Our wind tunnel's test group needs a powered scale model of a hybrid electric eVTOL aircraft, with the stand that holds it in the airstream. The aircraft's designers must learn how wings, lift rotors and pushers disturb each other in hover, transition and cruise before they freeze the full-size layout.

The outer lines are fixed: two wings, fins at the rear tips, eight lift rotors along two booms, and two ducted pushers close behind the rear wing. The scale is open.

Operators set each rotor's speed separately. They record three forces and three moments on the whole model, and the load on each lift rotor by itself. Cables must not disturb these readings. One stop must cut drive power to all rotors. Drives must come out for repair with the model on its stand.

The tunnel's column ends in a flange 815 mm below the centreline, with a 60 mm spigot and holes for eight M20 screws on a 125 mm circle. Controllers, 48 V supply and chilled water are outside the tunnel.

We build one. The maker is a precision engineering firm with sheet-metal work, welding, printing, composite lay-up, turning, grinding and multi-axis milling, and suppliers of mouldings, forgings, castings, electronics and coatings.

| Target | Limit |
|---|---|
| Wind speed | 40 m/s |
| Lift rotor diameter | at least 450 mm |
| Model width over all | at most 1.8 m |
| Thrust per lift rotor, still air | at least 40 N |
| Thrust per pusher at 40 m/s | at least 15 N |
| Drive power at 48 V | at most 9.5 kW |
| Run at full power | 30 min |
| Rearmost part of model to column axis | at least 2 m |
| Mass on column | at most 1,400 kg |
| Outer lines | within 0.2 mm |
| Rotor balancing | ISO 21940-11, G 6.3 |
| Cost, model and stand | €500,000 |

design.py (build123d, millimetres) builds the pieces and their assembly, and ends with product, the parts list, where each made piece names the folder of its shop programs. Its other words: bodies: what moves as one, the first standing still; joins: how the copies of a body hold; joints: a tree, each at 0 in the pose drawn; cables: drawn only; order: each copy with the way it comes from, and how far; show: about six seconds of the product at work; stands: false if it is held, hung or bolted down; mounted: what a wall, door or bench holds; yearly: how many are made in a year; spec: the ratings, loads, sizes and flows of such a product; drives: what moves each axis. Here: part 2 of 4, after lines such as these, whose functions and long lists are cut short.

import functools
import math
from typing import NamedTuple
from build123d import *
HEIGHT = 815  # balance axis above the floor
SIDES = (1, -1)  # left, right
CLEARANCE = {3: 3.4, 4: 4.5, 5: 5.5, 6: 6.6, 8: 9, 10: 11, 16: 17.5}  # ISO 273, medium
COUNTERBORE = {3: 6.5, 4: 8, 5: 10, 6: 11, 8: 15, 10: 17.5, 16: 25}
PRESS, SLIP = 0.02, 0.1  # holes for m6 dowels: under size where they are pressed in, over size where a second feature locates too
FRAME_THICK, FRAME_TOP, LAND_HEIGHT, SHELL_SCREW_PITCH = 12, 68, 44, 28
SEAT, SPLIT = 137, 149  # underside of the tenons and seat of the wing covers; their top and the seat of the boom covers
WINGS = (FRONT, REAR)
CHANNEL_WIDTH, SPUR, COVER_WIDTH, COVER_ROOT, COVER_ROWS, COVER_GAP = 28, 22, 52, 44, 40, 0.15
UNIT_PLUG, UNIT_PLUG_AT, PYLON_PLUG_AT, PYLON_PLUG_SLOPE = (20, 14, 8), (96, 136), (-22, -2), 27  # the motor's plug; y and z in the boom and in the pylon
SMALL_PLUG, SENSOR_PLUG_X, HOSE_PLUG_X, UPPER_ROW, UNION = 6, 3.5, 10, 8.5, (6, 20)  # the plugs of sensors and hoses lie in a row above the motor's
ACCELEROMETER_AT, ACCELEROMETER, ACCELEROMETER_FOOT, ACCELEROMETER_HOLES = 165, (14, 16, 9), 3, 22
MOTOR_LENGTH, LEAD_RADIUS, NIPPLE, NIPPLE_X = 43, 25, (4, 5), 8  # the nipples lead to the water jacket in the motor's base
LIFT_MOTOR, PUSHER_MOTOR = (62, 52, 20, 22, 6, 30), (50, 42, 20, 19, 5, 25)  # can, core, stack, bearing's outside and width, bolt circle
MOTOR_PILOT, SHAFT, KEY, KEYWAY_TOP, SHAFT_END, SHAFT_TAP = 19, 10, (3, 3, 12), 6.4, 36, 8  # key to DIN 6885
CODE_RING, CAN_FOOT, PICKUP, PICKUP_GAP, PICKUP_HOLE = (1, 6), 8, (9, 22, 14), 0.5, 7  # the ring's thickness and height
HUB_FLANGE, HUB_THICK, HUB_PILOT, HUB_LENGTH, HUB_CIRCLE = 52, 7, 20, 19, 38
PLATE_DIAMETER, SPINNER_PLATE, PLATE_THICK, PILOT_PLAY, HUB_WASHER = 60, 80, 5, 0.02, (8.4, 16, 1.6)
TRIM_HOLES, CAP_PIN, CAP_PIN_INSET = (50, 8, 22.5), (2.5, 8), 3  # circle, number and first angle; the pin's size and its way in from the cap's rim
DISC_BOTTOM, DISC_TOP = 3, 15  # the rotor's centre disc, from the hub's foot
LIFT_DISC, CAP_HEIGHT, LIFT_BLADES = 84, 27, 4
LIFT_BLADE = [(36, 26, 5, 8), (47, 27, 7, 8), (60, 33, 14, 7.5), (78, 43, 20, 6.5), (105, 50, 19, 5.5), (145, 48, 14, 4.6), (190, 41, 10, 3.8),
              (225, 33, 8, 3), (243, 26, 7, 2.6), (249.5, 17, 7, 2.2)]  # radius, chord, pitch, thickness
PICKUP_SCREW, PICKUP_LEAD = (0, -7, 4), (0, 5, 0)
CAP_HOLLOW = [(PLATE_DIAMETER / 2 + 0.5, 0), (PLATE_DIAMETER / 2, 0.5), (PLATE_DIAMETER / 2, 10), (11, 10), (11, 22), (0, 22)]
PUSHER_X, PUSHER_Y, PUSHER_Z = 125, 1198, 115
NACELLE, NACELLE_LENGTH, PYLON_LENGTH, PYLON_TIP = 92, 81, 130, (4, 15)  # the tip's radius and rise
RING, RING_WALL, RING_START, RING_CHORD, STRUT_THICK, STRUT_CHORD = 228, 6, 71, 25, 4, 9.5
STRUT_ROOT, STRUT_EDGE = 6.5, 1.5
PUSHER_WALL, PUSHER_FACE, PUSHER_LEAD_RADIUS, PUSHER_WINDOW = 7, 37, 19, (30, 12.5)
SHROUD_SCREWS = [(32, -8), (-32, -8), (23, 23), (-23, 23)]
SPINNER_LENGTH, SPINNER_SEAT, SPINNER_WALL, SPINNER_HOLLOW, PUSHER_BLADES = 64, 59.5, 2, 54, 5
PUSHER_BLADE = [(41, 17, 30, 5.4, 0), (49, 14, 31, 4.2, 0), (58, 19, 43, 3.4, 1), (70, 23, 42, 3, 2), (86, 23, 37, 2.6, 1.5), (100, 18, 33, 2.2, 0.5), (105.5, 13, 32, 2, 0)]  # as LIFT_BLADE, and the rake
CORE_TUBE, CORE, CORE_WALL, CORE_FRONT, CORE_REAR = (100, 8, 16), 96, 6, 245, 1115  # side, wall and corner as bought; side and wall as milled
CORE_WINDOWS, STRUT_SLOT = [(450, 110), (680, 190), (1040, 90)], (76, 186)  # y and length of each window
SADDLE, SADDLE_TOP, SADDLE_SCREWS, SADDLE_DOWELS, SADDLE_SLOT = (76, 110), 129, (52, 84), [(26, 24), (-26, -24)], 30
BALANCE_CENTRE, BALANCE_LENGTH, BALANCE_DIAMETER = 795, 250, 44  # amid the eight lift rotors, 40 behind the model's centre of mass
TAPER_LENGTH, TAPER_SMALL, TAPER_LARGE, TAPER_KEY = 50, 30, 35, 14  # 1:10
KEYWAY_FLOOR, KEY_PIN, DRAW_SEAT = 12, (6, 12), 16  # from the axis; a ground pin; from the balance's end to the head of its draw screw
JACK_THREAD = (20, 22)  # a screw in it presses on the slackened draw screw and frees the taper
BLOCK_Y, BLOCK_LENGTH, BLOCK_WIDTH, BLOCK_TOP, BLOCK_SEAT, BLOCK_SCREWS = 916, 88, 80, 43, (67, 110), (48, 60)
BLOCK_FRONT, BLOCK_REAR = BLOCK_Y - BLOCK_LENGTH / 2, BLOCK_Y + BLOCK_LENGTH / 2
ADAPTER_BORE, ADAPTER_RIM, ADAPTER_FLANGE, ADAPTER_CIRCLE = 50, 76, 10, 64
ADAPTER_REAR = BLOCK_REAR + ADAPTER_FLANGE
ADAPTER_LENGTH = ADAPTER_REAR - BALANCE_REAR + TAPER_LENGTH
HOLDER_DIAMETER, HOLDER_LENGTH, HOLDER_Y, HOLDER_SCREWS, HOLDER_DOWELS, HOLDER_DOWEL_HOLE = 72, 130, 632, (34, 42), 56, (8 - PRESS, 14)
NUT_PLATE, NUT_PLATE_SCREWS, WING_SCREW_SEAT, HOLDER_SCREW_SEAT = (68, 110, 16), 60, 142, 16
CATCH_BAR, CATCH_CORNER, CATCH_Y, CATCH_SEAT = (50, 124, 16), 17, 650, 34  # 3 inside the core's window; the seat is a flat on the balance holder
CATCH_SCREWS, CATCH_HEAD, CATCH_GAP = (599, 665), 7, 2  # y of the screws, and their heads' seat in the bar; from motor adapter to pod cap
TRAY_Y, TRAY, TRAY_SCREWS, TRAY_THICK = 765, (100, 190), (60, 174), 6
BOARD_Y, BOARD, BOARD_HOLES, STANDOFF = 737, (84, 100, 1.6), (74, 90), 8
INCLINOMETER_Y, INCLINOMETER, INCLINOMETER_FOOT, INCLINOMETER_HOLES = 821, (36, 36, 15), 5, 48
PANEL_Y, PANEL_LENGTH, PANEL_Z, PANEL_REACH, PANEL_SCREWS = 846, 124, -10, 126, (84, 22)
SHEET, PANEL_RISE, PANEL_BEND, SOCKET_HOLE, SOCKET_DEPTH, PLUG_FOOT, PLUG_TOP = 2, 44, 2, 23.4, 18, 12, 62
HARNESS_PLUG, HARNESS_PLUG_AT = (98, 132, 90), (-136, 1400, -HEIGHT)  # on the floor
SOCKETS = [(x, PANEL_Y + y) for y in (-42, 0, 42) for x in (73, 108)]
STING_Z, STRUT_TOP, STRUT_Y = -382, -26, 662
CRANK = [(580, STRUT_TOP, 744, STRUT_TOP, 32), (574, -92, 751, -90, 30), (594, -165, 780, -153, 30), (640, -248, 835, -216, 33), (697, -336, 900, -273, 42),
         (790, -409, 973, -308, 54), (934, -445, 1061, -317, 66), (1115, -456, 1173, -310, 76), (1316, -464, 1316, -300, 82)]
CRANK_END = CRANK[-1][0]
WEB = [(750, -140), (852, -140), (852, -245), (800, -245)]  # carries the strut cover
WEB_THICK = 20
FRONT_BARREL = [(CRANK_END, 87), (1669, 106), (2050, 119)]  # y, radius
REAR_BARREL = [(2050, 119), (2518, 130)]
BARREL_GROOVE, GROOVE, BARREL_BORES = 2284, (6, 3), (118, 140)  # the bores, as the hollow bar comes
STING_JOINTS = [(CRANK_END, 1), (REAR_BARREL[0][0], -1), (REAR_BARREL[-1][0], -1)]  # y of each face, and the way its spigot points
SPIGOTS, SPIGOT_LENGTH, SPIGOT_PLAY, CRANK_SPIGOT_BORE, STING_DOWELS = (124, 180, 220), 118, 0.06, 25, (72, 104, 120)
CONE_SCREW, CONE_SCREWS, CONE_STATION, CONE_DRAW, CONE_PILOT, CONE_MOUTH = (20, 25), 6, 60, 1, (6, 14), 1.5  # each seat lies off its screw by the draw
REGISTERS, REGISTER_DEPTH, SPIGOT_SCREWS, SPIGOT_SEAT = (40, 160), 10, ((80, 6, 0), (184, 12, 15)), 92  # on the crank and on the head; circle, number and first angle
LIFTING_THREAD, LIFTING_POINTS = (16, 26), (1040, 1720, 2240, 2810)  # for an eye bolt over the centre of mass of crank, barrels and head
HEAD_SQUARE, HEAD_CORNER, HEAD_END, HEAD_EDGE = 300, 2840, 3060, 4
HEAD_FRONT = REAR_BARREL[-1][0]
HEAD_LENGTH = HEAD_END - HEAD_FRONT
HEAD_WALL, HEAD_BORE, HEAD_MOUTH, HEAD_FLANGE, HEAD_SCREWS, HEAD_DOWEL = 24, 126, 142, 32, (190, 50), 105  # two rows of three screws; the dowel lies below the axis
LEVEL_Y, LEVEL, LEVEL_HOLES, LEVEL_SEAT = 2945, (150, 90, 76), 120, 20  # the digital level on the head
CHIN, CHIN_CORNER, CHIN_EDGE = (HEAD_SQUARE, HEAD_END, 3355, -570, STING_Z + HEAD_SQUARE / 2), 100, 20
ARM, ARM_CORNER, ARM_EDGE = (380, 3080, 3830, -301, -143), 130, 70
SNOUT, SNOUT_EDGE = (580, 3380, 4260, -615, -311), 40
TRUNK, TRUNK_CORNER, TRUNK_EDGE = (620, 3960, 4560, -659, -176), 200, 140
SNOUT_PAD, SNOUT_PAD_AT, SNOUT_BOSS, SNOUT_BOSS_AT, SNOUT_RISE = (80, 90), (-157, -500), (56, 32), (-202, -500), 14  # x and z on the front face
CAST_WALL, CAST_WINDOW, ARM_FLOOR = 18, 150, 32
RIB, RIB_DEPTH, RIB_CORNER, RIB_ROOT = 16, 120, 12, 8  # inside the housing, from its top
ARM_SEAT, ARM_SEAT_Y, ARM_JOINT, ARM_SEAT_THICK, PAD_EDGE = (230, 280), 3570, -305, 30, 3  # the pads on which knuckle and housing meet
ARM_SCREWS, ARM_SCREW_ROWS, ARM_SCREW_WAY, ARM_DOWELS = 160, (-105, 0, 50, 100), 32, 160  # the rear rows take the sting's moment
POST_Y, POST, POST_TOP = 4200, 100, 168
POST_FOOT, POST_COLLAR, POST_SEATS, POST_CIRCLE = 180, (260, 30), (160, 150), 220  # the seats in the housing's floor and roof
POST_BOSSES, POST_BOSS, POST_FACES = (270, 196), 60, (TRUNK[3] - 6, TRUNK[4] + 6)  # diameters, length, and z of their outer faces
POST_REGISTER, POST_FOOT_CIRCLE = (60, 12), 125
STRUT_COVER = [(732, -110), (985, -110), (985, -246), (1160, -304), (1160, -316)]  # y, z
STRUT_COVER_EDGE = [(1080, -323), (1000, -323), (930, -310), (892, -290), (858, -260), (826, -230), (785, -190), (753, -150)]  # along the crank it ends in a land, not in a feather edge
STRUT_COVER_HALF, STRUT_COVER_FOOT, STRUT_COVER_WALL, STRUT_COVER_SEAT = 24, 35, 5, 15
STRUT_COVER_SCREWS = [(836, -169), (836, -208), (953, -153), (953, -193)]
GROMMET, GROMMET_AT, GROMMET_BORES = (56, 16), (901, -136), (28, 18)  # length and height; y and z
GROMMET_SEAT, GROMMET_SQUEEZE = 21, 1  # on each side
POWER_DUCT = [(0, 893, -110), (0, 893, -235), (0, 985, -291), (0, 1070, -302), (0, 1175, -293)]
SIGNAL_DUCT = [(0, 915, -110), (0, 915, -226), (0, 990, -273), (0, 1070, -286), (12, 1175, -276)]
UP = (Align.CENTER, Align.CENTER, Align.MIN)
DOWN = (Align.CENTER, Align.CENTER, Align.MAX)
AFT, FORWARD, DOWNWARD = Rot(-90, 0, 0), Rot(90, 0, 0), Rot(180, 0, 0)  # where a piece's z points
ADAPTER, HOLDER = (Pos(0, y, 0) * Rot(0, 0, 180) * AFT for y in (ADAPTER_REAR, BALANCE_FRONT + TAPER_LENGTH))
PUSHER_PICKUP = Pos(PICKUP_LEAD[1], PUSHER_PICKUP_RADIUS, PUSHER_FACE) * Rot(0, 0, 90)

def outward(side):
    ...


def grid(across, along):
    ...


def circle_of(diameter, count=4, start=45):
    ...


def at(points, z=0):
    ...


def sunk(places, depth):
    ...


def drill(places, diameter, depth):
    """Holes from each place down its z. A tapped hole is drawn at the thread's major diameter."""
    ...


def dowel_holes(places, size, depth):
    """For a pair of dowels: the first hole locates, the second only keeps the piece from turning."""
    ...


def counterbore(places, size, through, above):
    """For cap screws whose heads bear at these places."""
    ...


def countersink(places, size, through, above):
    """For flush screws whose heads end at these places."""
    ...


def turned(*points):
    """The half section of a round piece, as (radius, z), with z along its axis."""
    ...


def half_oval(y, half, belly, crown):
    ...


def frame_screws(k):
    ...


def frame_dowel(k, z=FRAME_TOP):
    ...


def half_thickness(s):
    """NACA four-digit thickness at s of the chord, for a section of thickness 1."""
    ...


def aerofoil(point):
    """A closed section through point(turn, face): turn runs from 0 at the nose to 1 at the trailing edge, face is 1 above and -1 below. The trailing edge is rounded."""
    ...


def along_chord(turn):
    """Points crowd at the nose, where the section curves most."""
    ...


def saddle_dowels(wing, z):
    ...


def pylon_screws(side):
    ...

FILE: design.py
def make_stator(motor):
    """Water-cooled base, bearing tube and wound core of an outrunner"""
    can, core, stack, bearing, width, circle = motor
    tube = bearing / 2 + 2
    with BuildPart() as part:
        revolve(turned((bearing / 2, 3), (MOTOR_PILOT / 2, 3), (MOTOR_PILOT / 2, 0), (can / 2 - 1, 0), (can / 2 - 1, 7), (tube, 7), (tube, 37), (bearing / 2, 37), (bearing / 2, 37 - width),
                       (bearing / 2 - 1.5, 37 - width), (bearing / 2 - 1.5, 3 + width), (bearing / 2, 3 + width)), Axis.Z)
        with BuildSketch(Plane.XY.offset(23)):
            Circle(core / 2)
            Circle(core / 2 - 1.5, mode=Mode.SUBTRACT)
            with PolarLocations(core / 2, 12, 15):
                Rectangle(6, 2, mode=Mode.SUBTRACT)
        extrude(amount=stack / 2, both=True)
        with Locations((0, 0, 23)), PolarLocations((tube + core / 2 - 1.5) / 2, 12):
            Box(core / 2 - tube - 0.6, tube / 2.2, stack + 5)
        with Locations(*[(side * NIPPLE_X, LEAD_RADIUS if motor is LIFT_MOTOR else PUSHER_LEAD_RADIUS) for side in SIDES]):
            Cylinder(NIPPLE[0] / 2, NIPPLE[1], align=DOWN)
        drill([p * DOWNWARD for p in at(circle_of(circle))], 4, 6.5)
    return part.part


def make_bell(motor):
    """Can, magnets and keyed shaft, which ends in M8 for the lock nut and is tapped for the cap only beyond the nut"""
    can, core = motor[0] / 2, motor[1] / 2
    top, seat = MOTOR_LENGTH, MOTOR_LENGTH + HUB_LENGTH - 1
    with BuildPart() as part:
        revolve(turned((0, 1.8), (6.4, 1.8), (6.4, 3), (SHAFT / 2, 3), (SHAFT / 2, 37), (6.4, 37), (6.4, 38), (can - 1.5, 38), (can - 1.5, 23 + motor[2] / 2), (core + 0.5, 23 + motor[2] / 2),
                       (core + 0.5, 23 - motor[2] / 2), (can - 1.5, 23 - motor[2] / 2), (can - 1.5, CAN_FOOT), (can, CAN_FOOT), (can, 41), (can - 1, 42), (10, 42), (10, top), (SHAFT / 2, top),
                       (SHAFT / 2, seat), (4, seat), (4, top + SHAFT_END), (0, top + SHAFT_END)), Axis.Z)
        drill(at(circle_of(can + 9, 6), 42), round((can - 12) / 2), 4)
        with Locations(key_place(top)):
            Box(*KEY, mode=Mode.SUBTRACT)
        drill([Pos(0, 0, top + SHAFT_END)], 4, SHAFT_TAP)
    return part.part


def key_place(hub_foot):
    return Pos(SHAFT / 2 - 0.3, 0, hub_foot + 9)


def make_motor_bearing(motor):
    outside, width = motor[3] / 2, motor[4]
    with BuildPart() as part:
        revolve(turned((SHAFT / 2, 0), (6.6, 0), (6.6, 0.5), (outside - 1.6, 0.5), (outside - 1.6, 0), (outside, 0), (outside, width), (outside - 1.6, width),
                       (outside - 1.6, width - 0.5), (6.6, width - 0.5), (6.6, width), (SHAFT / 2, width)), Axis.Z)
    return part.part


def make_key():
    with BuildPart() as key:
        Box(*KEY)
    return key.part


def make_hub():
    """Keyed to the shaft of every motor"""
    bore, flange, pilot = SHAFT / 2 + 0.01, HUB_FLANGE / 2, (HUB_PILOT - PILOT_PLAY) / 2
    with BuildPart() as hub:
        revolve(turned((bore, 0.4), (bore + 0.4, 0), (flange - 0.5, 0), (flange, 0.5), (flange, HUB_THICK - 0.5), (flange - 0.5, HUB_THICK), (pilot, HUB_THICK),
                       (pilot, HUB_LENGTH - 0.5), (pilot - 0.5, HUB_LENGTH), (bore, HUB_LENGTH)), Axis.Z)
        with Locations((KEYWAY_TOP / 2, 0, 0)):
            Box(KEYWAY_TOP, KEY[1] + 0.02, HUB_LENGTH, align=UP, mode=Mode.SUBTRACT)
        drill(at(circle_of(HUB_CIRCLE), HUB_THICK), 4, HUB_THICK)
    return hub.part


def rotor_plate(diameter):
    """Clamps a rotor to its hub, centres the cap, and takes the set screws that trim the balance"""
    bore, rim = HUB_PILOT / 2, (diameter - PILOT_PLAY) / 2
    with BuildPart() as plate:
        revolve(turned((bore, 0.5), (bore + 0.5, 0), (rim, 0), (rim, PLATE_THICK - 0.5), (rim - 0.5, PLATE_THICK), (bore, PLATE_THICK)), Axis.Z)
        drill(at(circle_of(HUB_CIRCLE), PLATE_THICK), CLEARANCE[4], PLATE_THICK)
        drill(at(circle_of(*TRIM_HOLES), PLATE_THICK), 4, PLATE_THICK)
    return plate.part


def make_clamp_plate():
    return rotor_plate(PLATE_DIAMETER)


def make_spinner_plate():
    return rotor_plate(SPINNER_PLATE)


def cap_pin(disc, z):
    """Clocks a cap or spinner, so that it goes back as it was balanced"""
    return Pos(0, disc / 2 - CAP_PIN_INSET, z)


def blade_section(lift, radius, chord, pitch, thickness, rake=0):
    """For a blade along x that moves toward +y; lift is 1 for thrust along z, -1 against it."""
    def point(turn, face):
        s = along_chord(turn)
        ahead, above = (0.42 - s) * chord, 0.12 * chord * s * (1 - s) + face * (thickness * half_thickness(s) + 0.4 * s)
        ahead, above = tuple(Vector(ahead, above).rotate(Axis.Z, pitch))[:2]
        return Vector(radius, ahead, (DISC_BOTTOM + DISC_TOP) / 2 + rake + lift * above)

    return Face(aerofoil(point))


@functools.cache
def rotor(rows, blades, disc, bulge, lift):
    """One piece that turns counter-clockwise about z."""
    with BuildPart() as blade:
        loft([blade_section(lift, *row) for row in rows])
    with BuildPart() as part:
        rim = [(disc / 2 + bulge, z) for z in (DISC_BOTTOM + 4, DISC_TOP - 4) if bulge]
        revolve(turned((0, DISC_BOTTOM), (disc / 2, DISC_BOTTOM), *rim, (disc / 2, DISC_TOP), (0, DISC_TOP)), Axis.Z)
        with PolarLocations(0, blades, 45 if blades == 4 else 30):
            add(blade.part)
        drill([Pos(0, 0, HUB_THICK)], HUB_FLANGE + 1, HUB_THICK)
        drill([Pos(0, 0, DISC_TOP)], HUB_PILOT, DISC_TOP)
        drill(at(circle_of(HUB_CIRCLE), DISC_TOP), CLEARANCE[4], DISC_TOP)
        drill([cap_pin(disc, DISC_TOP)], CAP_PIN[0] - PRESS, 7)
    return part.part


def make_lift_rotor_ccw():
    return rotor(tuple(LIFT_BLADE), LIFT_BLADES, LIFT_DISC, 2, 1)


def make_lift_rotor_cw():
    return mirror(make_lift_rotor_ccw(), Plane.YZ)


def make_pusher_rotor_ccw():
    return rotor(tuple(PUSHER_BLADE), PUSHER_BLADES, NACELLE, 0, -1)


def make_pusher_rotor_cw():
    return mirror(make_pusher_rotor_ccw(), Plane.YZ)


def make_hub_cap():
    with BuildPart() as cap:
        with BuildSketch(Plane.XZ):
            with BuildLine():
                shoulder = RadiusArc((LIFT_DISC / 2, 0), (32, 17), -20)
                crown = TangentArc(shoulder @ 1, (5, CAP_HEIGHT), tangent=shoulder % 1)
                Polyline(crown @ 1, (0, CAP_HEIGHT), *CAP_HOLLOW[::-1], shoulder @ 0)
            make_face()
        revolve(axis=Axis.Z)
        countersink([Pos(0, 0, CAP_HEIGHT - 0.2)], 4, CAP_HEIGHT, 1)
        drill([cap_pin(LIFT_DISC, 0) * DOWNWARD], CAP_PIN[0] + 3 * SLIP, 3)
    return cap.part


def make_spinner():
    """A thin shell."""
    mouth = SPINNER_PLATE / 2
    with BuildPart() as spinner:
        with BuildSketch(Plane.XZ):
            with BuildLine():
                ogive = TangentArc((NACELLE / 2, 0), (6, SPINNER_LENGTH), tangent=(-0.1, 1))
                Polyline(ogive @ 1, (0, SPINNER_LENGTH), (0, 0), ogive @ 0)
            make_face()
        revolve(axis=Axis.Z)
        with BuildSketch(Plane.XZ):
            Polygon((0, 0), (mouth + 0.5, 0), (mouth, 0.5), (mouth, SPINNER_HOLLOW), (0, SPINNER_HOLLOW), align=None)
            with Locations(ogive.edge().arc_center):
                Circle(ogive.edge().radius - SPINNER_WALL, mode=Mode.INTERSECT)
        revolve(axis=Axis.Z, mode=Mode.SUBTRACT)
        counterbore([Pos(0, 0, SPINNER_SEAT)], 4, SPINNER_SEAT, SPINNER_LENGTH)
        drill([cap_pin(NACELLE, 0) * DOWNWARD], CAP_PIN[0] + 3 * SLIP, 3)
    return spinner.part


def pylon_section(y, radius, rise):
    """Round below its centre, and upright from there to the wing."""
    top = SEAT - PUSHER_Z
    with BuildSketch(Plane.XZ.offset(-y)) as section:
        with BuildLine():
            belly = CenterArc((0, rise), radius, 180, 180)
            Polyline(belly @ 1, (radius, top), (-radius, top), belly @ 0)
        make_face()
    return section.sketch


def make_pylon():
    """The pointed front of a nacelle, screwed under the rear wing. Its origin is on the pusher's axis, in its rear face."""
    top = SEAT - PUSHER_Z
    with BuildPart() as pylon:
        loft([pylon_section(0, NACELLE / 2, 0), pylon_section(-PYLON_LENGTH, *PYLON_TIP)], ruled=True)
        for front, width, floor in ((-26, 30, -23), (-56, 28, -8), (-92, SPUR, 8)):  # way for the leads
            with BuildSketch(Plane.XY.offset(top)):
                with Locations((0, front + 60)):
                    RectangleRounded(width, 120, 6)
            extrude(amount=floor - top, mode=Mode.SUBTRACT)
        drill([Pos(p.position.X - PUSHER_X, p.position.Y - PUSHER_Y, top) for p in pylon_screws(1)], 4, 15)
        drill([AFT * p for p in at(SHROUD_SCREWS)], 4, 11)
    return pylon.part


def make_shroud():
    """Motor housing, three struts and ring in one piece; z points aft and y down."""
    floor = PUSHER_FACE - PUSHER_WALL
    with BuildPart() as shroud:
        with BuildSketch(Plane.XY.offset(NACELLE_LENGTH)) as spider:
            Circle(NACELLE / 2)
            with PolarLocations((RING - RING_WALL) / 4, 3, -90):
                Rectangle((RING - RING_WALL) / 2, STRUT_THICK)
            fillet([v for v in spider.vertices() if math.hypot(v.X, v.Y) < NACELLE and abs(v.Y) > 1], STRUT_ROOT)
        extrude(amount=-STRUT_CHORD)
        fillet([edge for face in shroud.faces().filter_by(Axis.Z) for edge in face.edges() if edge.length > STRUT_THICK + 1], STRUT_EDGE)
        Cylinder(NACELLE / 2, NACELLE_LENGTH - STRUT_CHORD / 2, align=UP)
        with BuildSketch(Plane.YZ):  # the top rises from the wing's skin
            with BuildLine():
                shoulder = RadiusArc((-28, 0), (-NACELLE / 2 - 1, 42), 60)
                Polyline(shoulder @ 1, (-NACELLE, 42), (-NACELLE, 0), shoulder @ 0)
            make_face()
        extrude(amount=NACELLE, both=True, mode=Mode.SUBTRACT)
        with BuildSketch(Plane.XZ):  # the ring
            with Locations((RING / 2 - RING_WALL / 2, RING_START + RING_CHORD / 2)):
                SlotOverall(RING_CHORD, RING_WALL, rotation=90)
        revolve(axis=Axis.Z)
        drill([Pos(0, 0, NACELLE_LENGTH)], NACELLE - 10, NACELLE_LENGTH - PUSHER_FACE)
        with Locations((0, 0, PUSHER_FACE)):  # pilot for the motor
            Cylinder(MOTOR_PILOT / 2 - 0.03, 1.5, align=UP)
        with BuildSketch():  # room for the motor's screws and leads
            Circle(22)
            SlotCenterPoint((0, 14), (0, 28), 16)
        extrude(amount=floor, mode=Mode.SUBTRACT)
        drill(at(circle_of(PUSHER_MOTOR[5]), PUSHER_FACE), CLEARANCE[4], PUSHER_WALL)
        with BuildSketch():  # the motor's plug and hoses pass here
            with Locations((0, PUSHER_LEAD_RADIUS)):
                SlotOverall(*PUSHER_WINDOW)
        extrude(amount=PUSHER_FACE, mode=Mode.SUBTRACT)
        drill([PUSHER_PICKUP * Pos(PICKUP_LEAD)], PICKUP_HOLE, PUSHER_WALL)
        drill([PUSHER_PICKUP * Pos(PICKUP_SCREW[:2])], 3, 9)
        drill(at(SHROUD_SCREWS, PUSHER_FACE), CLEARANCE[4], PUSHER_FACE)
    return shroud.part


# ---------------------------------------------------------------- core and balance


def tray_screws(z):
    return [Pos(0, TRAY_Y, z) * p for p in at(grid(*TRAY_SCREWS))]


def panel_screws(side, x):
    return [Pos(side * x, PANEL_Y + way * PANEL_SCREWS[0] / 2, PANEL_SCREWS[1]) * outward(side) for way in (-1, 1)]


def holder_screws(z):
    return [Pos(0, HOLDER_Y, z) * p for p in at(grid(*HOLDER_SCREWS))]


def holder_dowels(z):
    return at([(0, HOLDER_Y - HOLDER_DOWELS / 2), (0, HOLDER_Y + HOLDER_DOWELS / 2)], z)


def catch_screws(side, x):
    return [Pos(side * x, y, 0) * outward(side) for y in CATCH_SCREWS]


def block_screws(z):
    return [Pos(0, BLOCK_Y, z) * p for p in at(grid(*BLOCK_SCREWS))]


def block_dowels(z):
    return at([(0, BLOCK_Y - BLOCK_SCREWS[1] / 2), (0, BLOCK_Y + BLOCK_SCREWS[1] / 2)], z)


def nut_plate_screws(y, z):
    return at([(0, y - NUT_PLATE_SCREWS / 2), (0, y + NUT_PLATE_SCREWS / 2)], z)


def make_core():
    """Steel box beam round the balance, stress relieved and milled on all four sides; it carries both wings and the frames"""
    top, (tube, wall, corner) = CORE / 2, CORE_TUBE
    with BuildPart() as core:
        with BuildSketch(Plane.XZ.offset(-CORE_FRONT)):
            RectangleRounded(tube, tube, corner)
            Rectangle(CORE, CORE, mode=Mode.INTERSECT)
            RectangleRounded(tube - 2 * wall, tube - 2 * wall, corner - wall, mode=Mode.SUBTRACT)
        extrude(amount=CORE_FRONT - CORE_REAR)
        with BuildSketch(Plane.YZ):
            for y, length in CORE_WINDOWS:
                with Locations((y, 0)):
                    RectangleRounded(length, 56, 20)
        extrude(amount=CORE, both=True, mode=Mode.SUBTRACT)
        with BuildSketch():
            with Locations((0, STRUT_Y)):
                RectangleRounded(*STRUT_SLOT, 20)
        extrude(amount=-CORE, mode=Mode.SUBTRACT)
        for z, wider in ((BLOCK_TOP, 0), (0, 4)):  # the balance block's seat, and the window through which it is milled
            with BuildSketch(Plane.XY.offset(z)):
                with Locations((0, BLOCK_Y)):
                    RectangleRounded(BLOCK_SEAT[0] + wider, BLOCK_SEAT[1] + wider, 13)
            extrude(amount=-CORE, mode=Mode.SUBTRACT)
        drill(holder_screws(top), 16, CORE_WALL)
        drill(block_screws(top), CLEARANCE[8], CORE_WALL)
        dowel_holes(block_dowels(top), 6, CORE_WALL)
        for wing in WINGS:
            drill([Pos(0, wing.saddle, top) * p for p in at(grid(*SADDLE_SCREWS))], CLEARANCE[8], CORE_WALL)
            dowel_holes(saddle_dowels(wing, top), 8, CORE_WALL)
            countersink(nut_plate_screws(wing.saddle, top - 0.3), 4, CORE_WALL, 1)
        drill(sunk([p for k in range(4) for p in frame_screws(k)], FRAME_TOP - top), 4, CORE_WALL)
        drill([frame_dowel(k, top) for k in range(4)], 6, CORE_WALL)
        drill(tray_screws(top) + [p for side in SIDES for p in panel_screws(side, top)], 4, CORE_WALL)
    return core.part


def make_saddle():
    """Between core and wing, open at one end for the leads"""
    high = SADDLE_TOP - CORE / 2
    with BuildPart() as saddle:
        with BuildSketch():
            RectangleRounded(*SADDLE, 8)
            SlotCenterPoint((0, 32), (0, -10), SADDLE_SLOT, mode=Mode.SUBTRACT)
        extrude(amount=high)
        drill(at(grid(*SADDLE_SCREWS), high), CLEARANCE[8], high)
        drill(at(SADDLE_DOWELS, high), 8 - PRESS, high)
    return saddle.part


def make_nut_plate():
    """Takes a wing's screws, and stays under the core's roof by two of its own"""
    thick = NUT_PLATE[2]
    with BuildPart() as plate:
        with BuildSketch():
            RectangleRounded(*NUT_PLATE[:2], 8)
        extrude(amount=-thick)
        drill(at(grid(*SADDLE_SCREWS)), 8, thick)
        drill(at(SADDLE_DOWELS), CLEARANCE[8], thick)
        drill(nut_plate_screws(0, 0), 4, 13)
    return plate.part


def adapter_screws(y):
    return [Pos(0, y, 0) * AFT * p for p in at(circle_of(ADAPTER_CIRCLE))]


def adapter_dowel(y):
    """Sets the model's roll on the balance."""
    return Pos(ADAPTER_CIRCLE / 2, y, 0) * AFT


def make_balance_block():
    """The core rests on it, screwed and dowelled; it holds the adapter in its bore"""
    with BuildPart() as block:
        with BuildSketch(Plane.XZ.offset(-BLOCK_FRONT)) as section:
            with Locations((0, BLOCK_TOP - BLOCK_WIDTH / 2)):
                Rectangle(BLOCK_WIDTH, BLOCK_WIDTH)
            lower, upper = section.vertices().group_by(Axis.Y)
            chamfer(lower, 18)
            chamfer(upper, 8)
            Circle(ADAPTER_BORE / 2, mode=Mode.SUBTRACT)
        extrude(amount=-BLOCK_LENGTH)
        drill(block_screws(BLOCK_TOP), 8, 19)
        drill(block_dowels(BLOCK_TOP), 6 - PRESS, 13)
        drill(adapter_screws(BLOCK_REAR), 6, 13)
        drill([adapter_dowel(BLOCK_REAR)], 6 - PRESS, 12)
    return block.part


def taper_socket(mouth, way, end):
    """Radius and z of a ground 1:10 socket, from its mouth inward: room behind the balance's end, the draw screw's seat, and the jacking thread at the other end."""
    floor, seat, jack = mouth + way * (TAPER_LENGTH + 2), mouth + way * (TAPER_LENGTH + DRAW_SEAT), end - way * JACK_THREAD[1]
    return [(TAPER_LARGE / 2, mouth), (TAPER_SMALL / 2 - 0.1, floor), (CLEARANCE[10] / 2, floor), (CLEARANCE[10] / 2, seat), (COUNTERBORE[10] / 2, seat), (COUNTERBORE[10] / 2, jack),
            (JACK_THREAD[0] / 2, jack), (JACK_THREAD[0] / 2, end)]


def make_balance_adapter():
    """Takes the balance's live end; z points forward and y down"""
    body, flange = ADAPTER_BORE / 2 - 0.01, ADAPTER_RIM / 2
    with BuildPart() as adapter:
        revolve(turned((flange - 0.5, 0), (flange, 0.5), (flange, ADAPTER_FLANGE), (body, ADAPTER_FLANGE), (body, ADAPTER_LENGTH - 1), (body - 1, ADAPTER_LENGTH),
                       *taper_socket(ADAPTER_LENGTH, -1, 0)), Axis.Z)
        drill(at(circle_of(ADAPTER_CIRCLE), ADAPTER_FLANGE), CLEARANCE[6], ADAPTER_FLANGE)
        drill([ADAPTER.inverse() * adapter_dowel(ADAPTER_REAR)], 6 + SLIP, ADAPTER_FLANGE)
        drill([Pos(0, -body, ADAPTER_LENGTH - TAPER_KEY) * FORWARD], KEY_PIN[0] - PRESS, body)
    return adapter.part


def make_balance_holder():
    """Takes the balance's fixed end, and is screwed to the top of the strut; z points forward and y down"""
    body, into = HOLDER_DIAMETER / 2, HOLDER.inverse()
    with BuildPart() as holder:
        revolve(turned((body - 1, 0), (body, 1), (body, HOLDER_LENGTH - 1), (body - 1, HOLDER_LENGTH), *taper_socket(0, 1, HOLDER_LENGTH)[::-1]), Axis.Z)
        Box(2 * CATCH_SEAT, 2 * HOLDER_DIAMETER, 3 * HOLDER_LENGTH, mode=Mode.INTERSECT)  # flats for the catch bars
        split(bisect_by=Plane.XZ.offset(STRUT_TOP))
        counterbore([into * p for p in holder_screws(HOLDER_SCREW_SEAT)], 8, 50, 30)
        dowel_holes([into * p * DOWNWARD for p in holder_dowels(STRUT_TOP)], 8, 12)
        drill([into * p for side in SIDES for p in catch_screws(side, CATCH_SEAT)], 8, 15)
        drill([Pos(0, -body, TAPER_KEY) * FORWARD], KEY_PIN[0] - PRESS, body)
    return holder.part


@functools.cache
def make_catch_bar():
    """Stands in the core's window without touching it, and holds the model if the balance breaks; z points away from the balance holder"""
    with BuildPart() as bar:
        with BuildSketch():
            RectangleRounded(*CATCH_BAR[:2], CATCH_CORNER)
        extrude(amount=CATCH_BAR[2])
        counterbore(at([(0, y - CATCH_Y) for y in CATCH_SCREWS], CATCH_HEAD), 8, CATCH_HEAD, CATCH_BAR[2])
    return bar.part


def make_balance():
    """Six-component strain gauge balance. Each taper has a ground slot for the pin that sets its roll; z points aft"""
    radius, middle = BALANCE_DIAMETER / 2, BALANCE_LENGTH / 2
    with BuildPart() as balance:
        revolve(turned((0, 0), (TAPER_SMALL / 2, 0), (TAPER_LARGE / 2, TAPER_LENGTH), (TAPER_LARGE / 2, TAPER_LENGTH + 4), (radius, TAPER_LENGTH + 4), (radius, middle), (0, middle)), Axis.Z)
        with Locations((0, 0, 82)), GridLocations(40, 40, 2, 2):  # the cage that senses bending
            Box(26, 26, 24, mode=Mode.SUBTRACT)
        with Locations((0, 0, 112)), GridLocations(0, 18, 1, 2):  # the flexures that sense drag
            Box(BALANCE_DIAMETER, 10, 12, mode=Mode.SUBTRACT)
        with BuildSketch(Plane.XZ.offset(KEYWAY_FLOOR)):
            SlotOverall(2 * (TAPER_LENGTH - TAPER_KEY + KEY_PIN[0]), KEY_PIN[0] + 0.01, rotation=90)
        extrude(amount=10, mode=Mode.SUBTRACT)
        drill([DOWNWARD], 10, 24)
        mirror(about=Plane.XY.offset(middle))
    return balance.part


# ---------------------------------------------------------------- instruments


def board_posts(z):
    return [Pos(0, BOARD_Y, z) * p for p in at(grid(*BOARD_HOLES))]


def inclinometer_screws(z):
    return at([(-INCLINOMETER_HOLES / 2, INCLINOMETER_Y), (INCLINOMETER_HOLES / 2, INCLINOMETER_Y)], z)


def make_tray():
    """Carries amplifier and inclinometer on top of the core"""
    into = Pos(0, -TRAY_Y, 0)
    with BuildPart() as tray:
        with BuildSketch():
            RectangleRounded(*TRAY, 6)
        extrude(amount=TRAY_THICK)
        drill([into * p for p in tray_screws(TRAY_THICK)], CLEARANCE[4], TRAY_THICK)
        drill([into * p for p in board_posts(TRAY_THICK)], 3, TRAY_THICK)
        drill([into * p for p in inclinometer_screws(TRAY_THICK)], 4, TRAY_THICK)
    return tray.part


def make_connector_panel():
    """An angle on the side of the core; its origin lies on that side, at the height of the shelf's underside"""
    reach = PANEL_REACH - CORE / 2
    with BuildPart() as panel:
        with BuildSketch(Plane.XZ) as section:
            Polygon((0, 0), (reach, 0), (reach, SHEET), (SHEET, SHEET), (SHEET, PANEL_RISE), (0, PANEL_RISE), align=None)
            fillet(section.vertices().sort_by_distance((SHEET, SHEET))[0], PANEL_BEND)
            fillet(section.vertices().sort_by_distance((0, 0))[0], PANEL_BEND + SHEET)
        extrude(amount=PANEL_LENGTH / 2, both=True)
        into = Pos(-CORE / 2, -PANEL_Y, -PANEL_Z)
        drill([into * p for p in at(SOCKETS, PANEL_Z + SHEET)], SOCKET_HOLE, SHEET)
        drill([into * p for p in panel_screws(1, CORE / 2 + SHEET)], CLEARANCE[4], SHEET)
    return panel.part


def make_amplifier_board():
    """Six bridge amplifiers and the bridges' 5 V supply"""
    with BuildPart() as board:
        with BuildSketch():
            Rectangle(*BOARD[:2])
        extrude(amount=BOARD[2])
        drill(at(grid(*BOARD_HOLES), BOARD[2]), 3.2, BOARD[2])
    return board.part


def make_spacer():
    with BuildPart() as spacer:
        with BuildSketch():
            RegularPolygon(2.75, 6, major_radius=False)
        extrude(amount=STANDOFF)
        Cylinder(1.5, 5, align=DOWN)
        drill([Pos(0, 0, STANDOFF)], 3, 6)
    return spacer.part


def sensor_box(size, foot, holes, screw):
    """A boxed sensor on a foot with two holes."""
    with BuildPart() as sensor:
        with BuildSketch():
            RectangleRounded(holes + 3 * screw, size[1], 2)
        extrude(amount=foot)
        with BuildSketch():
            RectangleRounded(size[0], size[1], 2)
        extrude(amount=size[2])
        drill(at([(-holes / 2, 0), (holes / 2, 0)], foot), CLEARANCE[screw], foot)
    return sensor.part


def make_inclinometer():
    return sensor_box(INCLINOMETER, INCLINOMETER_FOOT, INCLINOMETER_HOLES, 4)


def make_accelerometer():
    return sensor_box(ACCELEROMETER, ACCELEROMETER_FOOT, ACCELEROMETER_HOLES, 3)


def make_head_level():
    with BuildPart() as level:
        Box(*LEVEL, align=UP)
        chamfer(level.edges().group_by(Axis.Z)[1:][0] + level.edges().group_by(Axis.Z)[-1], 3)
        counterbore(at([(-LEVEL_HOLES / 2, 0), (LEVEL_HOLES / 2, 0)], LEVEL_SEAT), 8, LEVEL_SEAT, LEVEL[2])
    return level.part


def make_socket():
    """Keyed M23 x 1 bulkhead socket, fitted from below"""
    with BuildPart() as socket:
        revolve(turned((0, -SOCKET_DEPTH), (10, -SOCKET_DEPTH), (10, -3), (15, -3), (15, 0), (11.5, 0), (11.5, 22), (8.5, 22), (8.5, 10), (0, 10)), Axis.Z)
    return socket.part


def make_plug():
    with BuildPart() as plug:
        revolve(turned((0, 12), (8.4, 12), (8.4, 22), (11.5, 22), (11.5, PLUG_FOOT), (13.5, PLUG_FOOT), (13.5, 33), (12, 34), (12, 52), (10, 53), (10, PLUG_TOP), (0, PLUG_TOP)), Axis.Z)
    return plug.part


def make_unit_plug():
    """Ends a motor's lead; its origin is on the face that meets the socket"""
    with BuildPart() as plug:
        Box(*UNIT_PLUG, align=(Align.CENTER, Align.MAX, Align.CENTER))
        chamfer(plug.edges().filter_by(Axis.Y), 1)
    return plug.part


def make_unit_socket():
    """Ends the harness at a drive unit, and takes the plugs of its motor, sensors and hoses"""
    with BuildPart() as socket:
        with BuildSketch(Plane.XZ):
            with Locations((0, (UPPER_ROW - 1) / 2)):
                RectangleRounded(2 * HOSE_PLUG_X + SMALL_PLUG, UPPER_ROW + UNIT_PLUG[2], 1)
        extrude(amount=-UNIT_PLUG[1])
    return socket.part


def make_small_plug():
    with BuildPart() as plug:
        Cylinder(SMALL_PLUG / 2, UNIT_PLUG[1], align=UP)
        chamfer(plug.edges().sort_by(Axis.Z)[-1], 1)
    return plug.part


def make_hose_union():
    with BuildPart() as union:
        Cylinder(UNION[0] / 2, UNION[1], align=UP)
        Hole(1)
    return union.part


def grommet_outline(play):
    with BuildSketch(Plane.YZ) as outline:
        with Locations(GROMMET_AT):
            RectangleRounded(GROMMET[0] + play, GROMMET[1] + play, 3.5)
    return outline.sketch


def make_grommet():
    """Grips the leads at the top of the strut, so that no pull on them reaches the balance"""
    with BuildPart() as grommet:
        extrude(grommet_outline(0), GROMMET_SEAT + GROMMET_SQUEEZE, both=True)
        for duct, bore in zip((POWER_DUCT, SIGNAL_DUCT), GROMMET_BORES):
            drill([Pos(duct[0])], bore, 50)
    return grommet.part


def make_harness_plug():
    with BuildPart() as plug:
        Box(*HARNESS_PLUG, align=(Align.MAX, Align.CENTER, Align.MIN))
        fillet(plug.edges().filter_by(Axis.X), 8)
    return plug.part


# ---------------------------------------------------------------- sting


def crank_section(y0, z0, y1, z1, half, grow):
    """An oval across the crank, grown all round by so much."""
    centre, chord = Vector(0, (y0 + y1) / 2, (z0 + z1) / 2), Vector(0, y1 - y0, z1 - z0) / 2
    long = chord.length + grow
    return Plane(centre, x_dir=(1, 0, 0), z_dir=chord) * half_oval(0, half + grow, -long, long)

@functools.cache
def half_crank(grow=0):
    knots = list(range(len(CRANK)))
    front, rear = (Edge.make_spline([(row[4], *row[k:k + 2]) for row in CRANK], parameters=knots).geom_adaptor() for k in (0, 2))
    spots = [(front.Value(k / 3), rear.Value(k / 3)) for k in range(3 * knots[-1] + 1)]
    return Solid.make_loft([crank_section(a.Y(), a.Z(), b.Y(), b.Z(), a.X(), grow) for a, b in spots])


def sting_face(y):
    return Pos(0, y, STING_Z) * AFT


def sting_dowel(k):
    """Above the axis, in joint k."""
    return sting_face(STING_JOINTS[k][0]) * Pos(0, -STING_DOWELS[k], 0)


def cone_places(k, station=CONE_STATION):
    """Round the spigot of joint k, on its skin, with z outward."""
    y, way = STING_JOINTS[k]
    return [sting_face(y + way * station) * Rot(0, 0, 360 * (n + 0.5) / CONE_SCREWS) * Pos(SPIGOTS[k] / 2, 0, 0) * outward(1) for n in range(CONE_SCREWS)]


def cone_seats(k, origin):
    """The screws bear on one flank of these seats: at 130 N m they draw the joint shut with 125 kN, which keeps the last one closed to 7 kN m against 4.9 of dead weight"""
    mouth, (pilot, depth) = CONE_SCREW[0] / 2 + CONE_DRAW, CONE_PILOT
    with BuildPart() as seat:
        revolve(turned((0, -depth), (pilot / 2, -depth), (pilot / 2, pilot / 2 - mouth), (mouth, 0), (0, 0)), Axis.Z)
    return [sting_face(origin).inverse() * p * seat.part for p in cone_places(k, CONE_STATION - CONE_DRAW)]


def cone_threads(k, origin):
    y, way = STING_JOINTS[k]
    wall = barrel_radius(y + way * CONE_STATION) - SPIGOTS[k] / 2
    mouths = [sting_face(origin).inverse() * p for p in sunk(cone_places(k), -wall)]
    drill(sunk(mouths, -1), CONE_SCREW[0], wall + 4)
    with Locations(*sunk(mouths, CONE_MOUTH)):
        Cone(CONE_SCREW[0] / 2, CONE_SCREW[0] / 2 + 2 * CONE_MOUTH, 2 * CONE_MOUTH, align=UP, mode=Mode.SUBTRACT)


def spigot_line(k):
    """Radius and z of the spigot of joint k, from its face to its end."""
    radius, way = (SPIGOTS[k] - SPIGOT_PLAY) / 2, STING_JOINTS[k][1]
    return [(radius, 0), (radius, way * (SPIGOT_LENGTH - 4)), (radius - 1.5, way * SPIGOT_LENGTH)]


def socket_line(k, face, bore):
    """Radius and z of the socket of joint k, from the face at this z in to the barrel's bore."""
    radius, way = SPIGOTS[k] / 2, STING_JOINTS[k][1]
    return [(radius + 1, face), (radius, face + way), (radius, face + way * (SPIGOT_LENGTH + 2)), (bore / 2, face + way * (SPIGOT_LENGTH + 2))]


def spigot_screws(n, height):
    """Through the spigot on the crank (0) or on the head (1), so far from its face."""
    y, way = STING_JOINTS[2 * n]
    return [sting_face(y) * Rot(90 - 90 * way, 0, 0) * p for p in at(circle_of(*SPIGOT_SCREWS[n]), height)]


def lifting_thread(y, radius, origin):
    drill([sting_face(origin).inverse() * Pos(0, y, STING_Z + radius + 1)], LIFTING_THREAD[0], LIFTING_THREAD[1] + 1)


def strut_cover_screws(x):
    return [Pos(x, y, z) * outward(-1) for y, z in STRUT_COVER_SCREWS]


def crank_web():
    with BuildPart() as web:
        with BuildSketch(Plane.YZ) as outline:
            Polygon(*WEB, align=None)
            fillet(outline.vertices(), 8)
        extrude(amount=WEB_THICK / 2, both=True)
    return web.part


def make_crank():
    """The cranked sting, from the balance holder down and aft to the barrel. It is milled from a forged slab, bought tempered to 30 HRC, and tested for cracks."""
    with BuildPart() as crank:
        add(half_crank())
        mirror(about=Plane.YZ)
        add(crank_web())
        with Locations(sting_face(CRANK_END)):
            Cylinder(REGISTERS[0] / 2 - 0.03, REGISTER_DEPTH - 2, align=UP)
        drill(spigot_screws(0, 0), 16, 36)
        drill([Pos(0, LIFTING_POINTS[0], CRANK[6][3] + 2)], LIFTING_THREAD[0], LIFTING_THREAD[1] + 2)
        drill([sting_dowel(0)], 10 + 2 * SLIP, 16)
        drill(holder_screws(STRUT_TOP), 8, 20)
        drill(holder_dowels(STRUT_TOP), *HOLDER_DOWEL_HOLE)
        drill(strut_cover_screws(-WEB_THICK / 2)[:2], CLEARANCE[8], WEB_THICK)
    return crank.part


def sting_spigot(n, bore):
    """Screwed to the crank (0) or to the head (1); z points aft from that face"""
    (y, way), register = STING_JOINTS[2 * n], REGISTERS[n] / 2
    with BuildPart() as spigot:
        revolve(turned(*spigot_line(2 * n), (bore / 2, way * SPIGOT_LENGTH), (bore / 2, way * REGISTER_DEPTH), (register, way * REGISTER_DEPTH), (register, way), (register + 1, 0)), Axis.Z)
        counterbore([sting_face(y).inverse() * p for p in spigot_screws(n, SPIGOT_SEAT)], 16, SPIGOT_SEAT, SPIGOT_LENGTH - SPIGOT_SEAT)
        add(cone_seats(2 * n, y), mode=Mode.SUBTRACT)
    return spigot.part


def make_crank_spigot():
    return sting_spigot(0, CRANK_SPIGOT_BORE)


def make_head_spigot():
    return sting_spigot(1, BARREL_BORES[1])


def make_front_barrel():
    """z points aft from its front face."""
    outside = [(r, y - CRANK_END) for y, r in FRONT_BARREL]
    length = outside[-1][1]
    with BuildPart() as barrel:
        revolve(turned((outside[0][0] - 2, 0), (outside[0][0], 2), *outside[1:-1], (outside[-1][0], length - 1), (outside[-1][0] - 1, length), *socket_line(1, length, BARREL_BORES[0]), *socket_line(0, 0, BARREL_BORES[0])[::-1]), Axis.Z)
        drill([Pos(0, -STING_DOWELS[0], 0) * DOWNWARD], 10 - PRESS, 16)
        drill([Pos(0, -STING_DOWELS[1], length)], 10 + 2 * SLIP, 16)
        for k in (0, 1):
            cone_threads(k, CRANK_END)
        lifting_thread(LIFTING_POINTS[1], barrel_radius(LIFTING_POINTS[1]), CRANK_END)
    return barrel.part


def barrel_radius(y):
    line = FRONT_BARREL + REAR_BARREL[1:]
    (y0, r0), (y1, r1) = next((a, b) for a, b in zip(line, line[1:]) if y <= b[0] or b is line[-1])
    return r0 + (r1 - r0) * (y - y0) / (y1 - y0)


def make_rear_barrel():
    (front, small), (rear, large) = REAR_BARREL
    length, groove = rear - front, BARREL_GROOVE - front
    with BuildPart() as barrel:
        revolve(turned((BARREL_BORES[1] / 2, -SPIGOT_LENGTH), *spigot_line(1)[::-1], (small - 1, 0), (small, 1), (large, length - 1), (large - 1, length), *socket_line(2, length, BARREL_BORES[1])), Axis.Z)
        floor = round(barrel_radius(BARREL_GROOVE)) - GROOVE[1]
        flanks = [[(floor, z), (floor + GROOVE[1], z), (floor + GROOVE[1] + 2, z + way * 2)] for z, way in ((groove, -1), (groove + GROOVE[0], 1))]
        revolve(turned(*flanks[0], *flanks[1][::-1]), Axis.Z, mode=Mode.SUBTRACT)
        drill([Pos(0, -STING_DOWELS[1], 0) * DOWNWARD, Pos(0, -STING_DOWELS[2], length)], 10 - PRESS, 16)
        add(cone_seats(1, front), mode=Mode.SUBTRACT)
        cone_threads(2, front)
        lifting_thread(LIFTING_POINTS[2], barrel_radius(LIFTING_POINTS[2]), front)
    return barrel.part


def head_casting():
    """A hollow cone that runs out into a square; z points aft and y down."""
    corner, front = HEAD_CORNER - HEAD_FRONT, REAR_BARREL[-1][1] + 4
    wide, bore = HEAD_SQUARE / 2 - HEAD_WALL, HEAD_BORE / 2
    with BuildPart() as head:
        revolve(turned((0, 0), (front - 2, 0), (front, 2), (205, corner), (205, HEAD_LENGTH), (0, HEAD_LENGTH)), Axis.Z)
        Box(HEAD_SQUARE, HEAD_SQUARE, 3 * HEAD_LENGTH, mode=Mode.INTERSECT)
        chamfer(head.faces().sort_by(Axis.Z)[-1].edges(), HEAD_EDGE)
        with BuildSketch(Plane.XZ) as room:
            Polygon((0, 0), (bore, 0), (bore, HEAD_FLANGE), (wide - 12, HEAD_FLANGE), (wide, 120), (wide, HEAD_LENGTH - HEAD_FLANGE), (bore, HEAD_LENGTH - HEAD_FLANGE), (bore, HEAD_LENGTH),
                    (0, HEAD_LENGTH), align=None)
            fillet([v for v in room.vertices() if 0 < v.Y < HEAD_LENGTH], 10)
        revolve(axis=Axis.Z, mode=Mode.SUBTRACT)
    return head.part


def head_screws(y):
    return [sting_face(y) * Pos(side * HEAD_SCREWS[0] / 2, k * HEAD_SCREWS[1]) for side in SIDES for k in (-1, 0, 1)]


def head_dowel():
    return sting_face(HEAD_END) * Pos(0, HEAD_DOWEL)


def head_level_screws(z):
    return at([(-LEVEL_HOLES / 2, LEVEL_Y), (LEVEL_HOLES / 2, LEVEL_Y)], STING_Z + HEAD_SQUARE / 2 + z)


def make_head_nose():
    """The front of the support head; z points aft and y down."""
    into = sting_face(HEAD_FRONT).inverse()
    with BuildPart() as head:
        add(head_casting())
        Cylinder(REGISTERS[1] / 2 - 0.03, REGISTER_DEPTH - 2, align=DOWN)
        drill([Pos()], HEAD_BORE, REGISTER_DEPTH)
        drill([Pos(0, 0, HEAD_LENGTH)], HEAD_MOUTH, REGISTER_DEPTH)
        drill([Pos(0, -STING_DOWELS[2], 0) * DOWNWARD], 10 + 2 * SLIP, 16)
        drill([into * p for p in head_screws(HEAD_END)], 16, 36)
        drill([into * head_dowel()], 10 + 2 * SLIP, 16)
        drill([into * p for p in spigot_screws(1, 0)], 16, 36)
        lifting_thread(LIFTING_POINTS[3], HEAD_SQUARE / 2, HEAD_FRONT)
        drill([into * p for p in head_level_screws(0)], 8, 20)
    return head.part


def pillow(body, corner, edge, wall=0):
    """A body with round corners in plan and round edges above and below, or the room inside its wall."""
    width, front, rear, bottom, top = body
    with BuildPart() as part:
        with BuildSketch(Plane.XY.offset(bottom + wall)):
            with Locations((0, (front + rear) / 2)):
                RectangleRounded(width - 2 * wall, rear - front - 2 * wall, corner - wall)
        extrude(amount=top - bottom - 2 * wall)
        fillet([edge for face in part.faces().filter_by(Axis.Z) for edge in face.edges()], edge - wall)
    return part.part


def chin(wall=0):
    """The knuckle's flange for the head's nose with the round lug behind it, or the room inside."""
    width, front, rear, bottom, top = CHIN
    face, roof = (front + HEAD_FLANGE, ARM[3]) if wall else (front, top)
    with BuildPart() as part:
        with BuildSketch(Plane.YZ) as side:
            Polygon((face, roof), (face, STING_Z - HEAD_SQUARE / 2 + wall), (front + CHIN_CORNER, bottom + wall), (rear - wall, bottom + wall), (rear - wall, roof), align=None)
            fillet(side.vertices().group_by(Axis.Y)[0], CHIN_CORNER - wall)
        extrude(amount=width / 2 - wall, both=True)
        fillet([edge for flank in part.faces().filter_by(Axis.X) for edge in flank.edges() if edge.center().Y > face + 1], CHIN_EDGE - wall / 2)
    return part.part


def arm_seat():
    with BuildSketch(Plane.XY.offset(ARM_JOINT)) as seat:
        with Locations((0, ARM_SEAT_Y)):
            RectangleRounded(*ARM_SEAT, 30)
    return seat.sketch


def arm_screws(z):
    return at([(side * ARM_SCREWS / 2, ARM_SEAT_Y + y) for y in ARM_SCREW_ROWS for side in SIDES], z)


def arm_dowels():
    return at([(0, ARM_SEAT_Y + way * ARM_DOWELS / 2) for way in SIDES], ARM_JOINT)


@functools.cache
def knuckle_casting():
    with BuildPart() as knuckle:
        add([chin(), pillow(ARM, ARM_CORNER, ARM_EDGE)])
        chamfer(knuckle.faces().sort_by(Axis.Y)[0].edges(), HEAD_EDGE)
        extrude(arm_seat(), CAST_WALL)
        chamfer([edge for face in knuckle.faces().filter_by(Axis.Z) if round(face.center().Z) == ARM_JOINT for edge in face.edges()], PAD_EDGE)
        add([chin(CAST_WALL), pillow((*ARM[:3], ARM_JOINT + ARM_FLOOR - CAST_WALL, ARM[4]), ARM_CORNER, ARM_EDGE, CAST_WALL)], mode=Mode.SUBTRACT)
        with BuildSketch(Plane.XZ.offset(-CHIN[2])):  # the window through which the nose's screws are driven
            with Locations((0, STING_Z)):
                RectangleRounded(HEAD_SCREWS[0] + 44, 2 * HEAD_SCREWS[1] + 40, 20)
        extrude(amount=2 * CAST_WALL, mode=Mode.SUBTRACT)
        drill([Pos(0, (CHIN[1] + HEAD_FLANGE + CHIN[2]) / 2, ARM_JOINT + ARM_FLOOR)], CAST_WINDOW, ARM_FLOOR)  # the sand is drawn out here
        drill(arm_screws(ARM[4]), ARM_SCREW_WAY + 6, CAST_WALL + 10)  # ways for the screws
    return knuckle.part


def make_knuckle():
    """Carries the head's nose on its chin, and lies on the housing with its rounded arm."""
    with BuildPart() as knuckle:
        add(knuckle_casting())
        with Locations(sting_face(HEAD_END)):
            Cylinder(HEAD_MOUTH / 2 - 0.03, REGISTER_DEPTH - 2, align=DOWN)
        drill(head_screws(HEAD_END + HEAD_FLANGE), CLEARANCE[16], HEAD_FLANGE)
        drill([head_dowel() * DOWNWARD], 10 - PRESS, 16)
        drill(arm_screws(ARM_JOINT + ARM_FLOOR + 3), ARM_SCREW_WAY, 5)  # spot faces
        drill(arm_screws(ARM_JOINT + ARM_FLOOR), CLEARANCE[16], ARM_FLOOR)
        dowel_holes([p * DOWNWARD for p in arm_dowels()], 10, 16)
    return knuckle.part


def snout(wall=0):
    """The housing's front, round at both sides."""
    width, front, rear, bottom, top = SNOUT
    with BuildPart() as part:
        with BuildSketch(Plane.XZ.offset(-front - wall)):
            with Locations((0, (bottom + top) / 2)):
                SlotOverall(width - 2 * wall, top - bottom - 2 * wall)
        extrude(amount=front + wall - rear)
        fillet(part.faces().sort_by(Axis.Y)[0].edges(), SNOUT_EDGE - wall)
    return part.part


def snout_room():
    """Three ribs lead the sting's moment from the pad into the walls: one under each side of it, and one across under its rear edge"""
    rear, ahead = ARM_SEAT_Y + ARM_SEAT[1] / 2, (Align.CENTER, Align.MAX)
    with BuildPart() as room:
        add(snout(CAST_WALL))
        with BuildSketch(Plane.XY.offset(SNOUT[4])) as ribs:
            with Locations((0, rear)):
                Rectangle(SNOUT[0], RIB, align=ahead)
                with GridLocations(ARM_SEAT[0] - RIB, 0, 2, 1):
                    Rectangle(RIB, rear - SNOUT[1], align=ahead)
            fillet([v for v in ribs.vertices() if abs(v.X) < ARM_SEAT[0] and v.Y > ARM_SEAT_Y], RIB_CORNER)
        extrude(amount=-RIB_DEPTH, mode=Mode.SUBTRACT)
        fillet([edge for edge in room.edges(Select.NEW) if edge.center().Z > SNOUT[4] - RIB_DEPTH + 1], RIB_ROOT)
    return room.part


def post_screws(z):
    return [Pos(0, POST_Y, z) * p * DOWNWARD for p in at(circle_of(POST_CIRCLE, 6, 0))]


@functools.cache
def housing_casting():
    with BuildPart() as housing:
        add([snout(), pillow(TRUNK, TRUNK_CORNER, TRUNK_EDGE)])
        add([snout_room(), pillow(TRUNK, TRUNK_CORNER, TRUNK_EDGE, CAST_WALL)], mode=Mode.SUBTRACT)
        extrude(arm_seat(), -ARM_SEAT_THICK)
        for diameter, z, inward in zip(POST_BOSSES, POST_FACES, (UP, DOWN)):
            with Locations((0, POST_Y, z)):
                Cylinder(diameter / 2, POST_BOSS, align=inward)
        chamfer([edge for face in housing.faces().filter_by(Axis.Z) if round(face.center().Z) in (ARM_JOINT, *POST_FACES) for edge in face.edges()], PAD_EDGE)
        with BuildSketch(Plane.XZ.offset(-SNOUT[1])):  # pad and boss on the front face
            with Locations(SNOUT_BOSS_AT):
                Circle(SNOUT_BOSS[0] / 2)
                Circle(SNOUT_BOSS[1] / 2, mode=Mode.SUBTRACT)
            with Locations(SNOUT_PAD_AT):
                RectangleRounded(*SNOUT_PAD, 6)
        extrude(amount=SNOUT_RISE)
        drill([Pos(0, ARM_SEAT_Y + ARM_SEAT[1] / 2, SNOUT[3]) * DOWNWARD], CAST_WINDOW, CAST_WALL)  # the sand is drawn out here
    return housing.part


def make_housing():
    """The body of the support head, which stands on the post's collar."""
    with BuildPart() as housing:
        add(housing_casting())
        drill([Pos(0, POST_Y, POST_FACES[0]) * DOWNWARD], POST_SEATS[0], POST_BOSS)
        drill([Pos(0, POST_Y, POST_FACES[1])], POST_SEATS[1], POST_BOSS)
        drill(post_screws(POST_FACES[0]), 16, 36)
        drill(arm_screws(ARM_JOINT), 16, 36)
        drill(arm_dowels(), 10 - PRESS, 16)
    return housing.part


def post_line():
    """Radius and z of the post's outside, from its foot up."""
    foot, collar, (lower, upper) = POST_FOOT / 2, POST_COLLAR[0] / 2, ((seat - SPIGOT_PLAY) / 2 for seat in POST_SEATS)
    bottom, top = POST_FACES
    under, step = bottom - POST_COLLAR[1], bottom + POST_BOSS + 10
    return [(foot - 2, -HEIGHT), (foot, 2 - HEIGHT), (foot, under), (collar - 2, under), (collar, under + 2), (collar, bottom - 2), (collar - 2, bottom), (lower, bottom), (lower, step),
            (upper, step + 15), (upper, top + 5), (POST / 2, top + 45), (POST / 2, POST_TOP - 3), (POST / 2 - 3, POST_TOP)]


def make_post():
    """The upright that holds the head. The tunnel's column is screwed to its foot."""
    with BuildPart() as post:
        revolve(turned((0, -HEIGHT), *post_line(), (0, POST_TOP)), Axis.Z)
        drill([Pos(0, 0, -HEIGHT) * DOWNWARD], *POST_REGISTER)
        drill([p * DOWNWARD for p in at(circle_of(POST_FOOT_CIRCLE, 8), -HEIGHT)], 20, 40)
        drill([Pos(0, -POST_Y) * p for p in post_screws(POST_FACES[0] - POST_COLLAR[1])], CLEARANCE[16], POST_COLLAR[1])
        drill([Pos(0, 0, POST_TOP)], *LIFTING_THREAD)
    return post.part


@functools.cache
def strut_cover_half():
    """The left half of the fairing behind the strut, in which the leads come down."""
    half, inside = STRUT_COVER_HALF, STRUT_COVER_HALF - STRUT_COVER_WALL
    knee, heel = STRUT_COVER[2], STRUT_COVER[3]
    with BuildPart() as cover:
        with BuildSketch(Plane.YZ) as outline:
            with BuildLine():
                Polyline(*STRUT_COVER)
                Spline(STRUT_COVER[-1], *STRUT_COVER_EDGE, STRUT_COVER[0])
            make_face()
            fillet(outline.vertices().sort_by_distance(knee)[0], 24)
            fillet([v for v in outline.vertices() if v.X > heel[0] - 1 or v.Y > STRUT_COVER[0][1] - 1], 3)
        extrude(amount=STRUT_COVER_FOOT + 1, dir=(1, 0, 0))
        with BuildSketch(Plane.XZ) as flare:
            bends = [(half, knee[1]), (STRUT_COVER_FOOT, heel[1] - 6)]
            Polygon((half, -100), *bends, (STRUT_COVER_FOOT, -360), (50, -360), (50, -100), align=None)
            fillet([flare.vertices().sort_by_distance(bend)[0] for bend in bends], 60)
        extrude(amount=-1300, mode=Mode.SUBTRACT)
        flank = [face for face in cover.faces() if face.normal_at().X > 0.5]
        fillet([edge for face in flank for edge in face.edges() if sum(edge in other.edges() for other in flank) == 1], 1)
        with BuildSketch(Plane.YZ) as duct:
            rear = knee[0] - STRUT_COVER_WALL
            Polygon((680, -100), (rear, -100), (rear, knee[1] - 4), (1070, -280), (1070, -262), (1200, -262), (1200, -360), (680, -360), align=None)
            fillet(duct.vertices().sort_by_distance((rear, knee[1] - 4))[0], 28)
            with Locations(*STRUT_COVER_SCREWS):
                Circle(10, mode=Mode.SUBTRACT)
        extrude(amount=inside, mode=Mode.SUBTRACT)
        extrude(grommet_outline(0.2), GROMMET_SEAT, mode=Mode.SUBTRACT)
        drill([Pos(0, y, z) * outward(-1) for y, z in STRUT_COVER_SCREWS[:2]], 24, WEB_THICK / 2)
        add(half_crank(1.5), mode=Mode.SUBTRACT)
    return cover.part.solids().sort_by(SortBy.VOLUME)[-1]


def make_left_strut_cover():
    with BuildPart() as cover:
        add(strut_cover_half())
        drill(strut_cover_screws(0), 8, STRUT_COVER_HALF)
    return cover.part


def make_right_strut_cover():
    with BuildPart() as cover:
        add(strut_cover_half().mirror(Plane.YZ))
        counterbore(strut_cover_screws(-STRUT_COVER_SEAT), 8, STRUT_COVER_SEAT, 12)
    return cover.part


def round_barrel(y, angle, above):
    """A point over the barrel, so many degrees from its top toward the aircraft's right."""
    radius = barrel_radius(y) + above
    return Vector(-radius * math.sin(math.radians(angle)), y, STING_Z + radius * math.cos(math.radians(angle)))
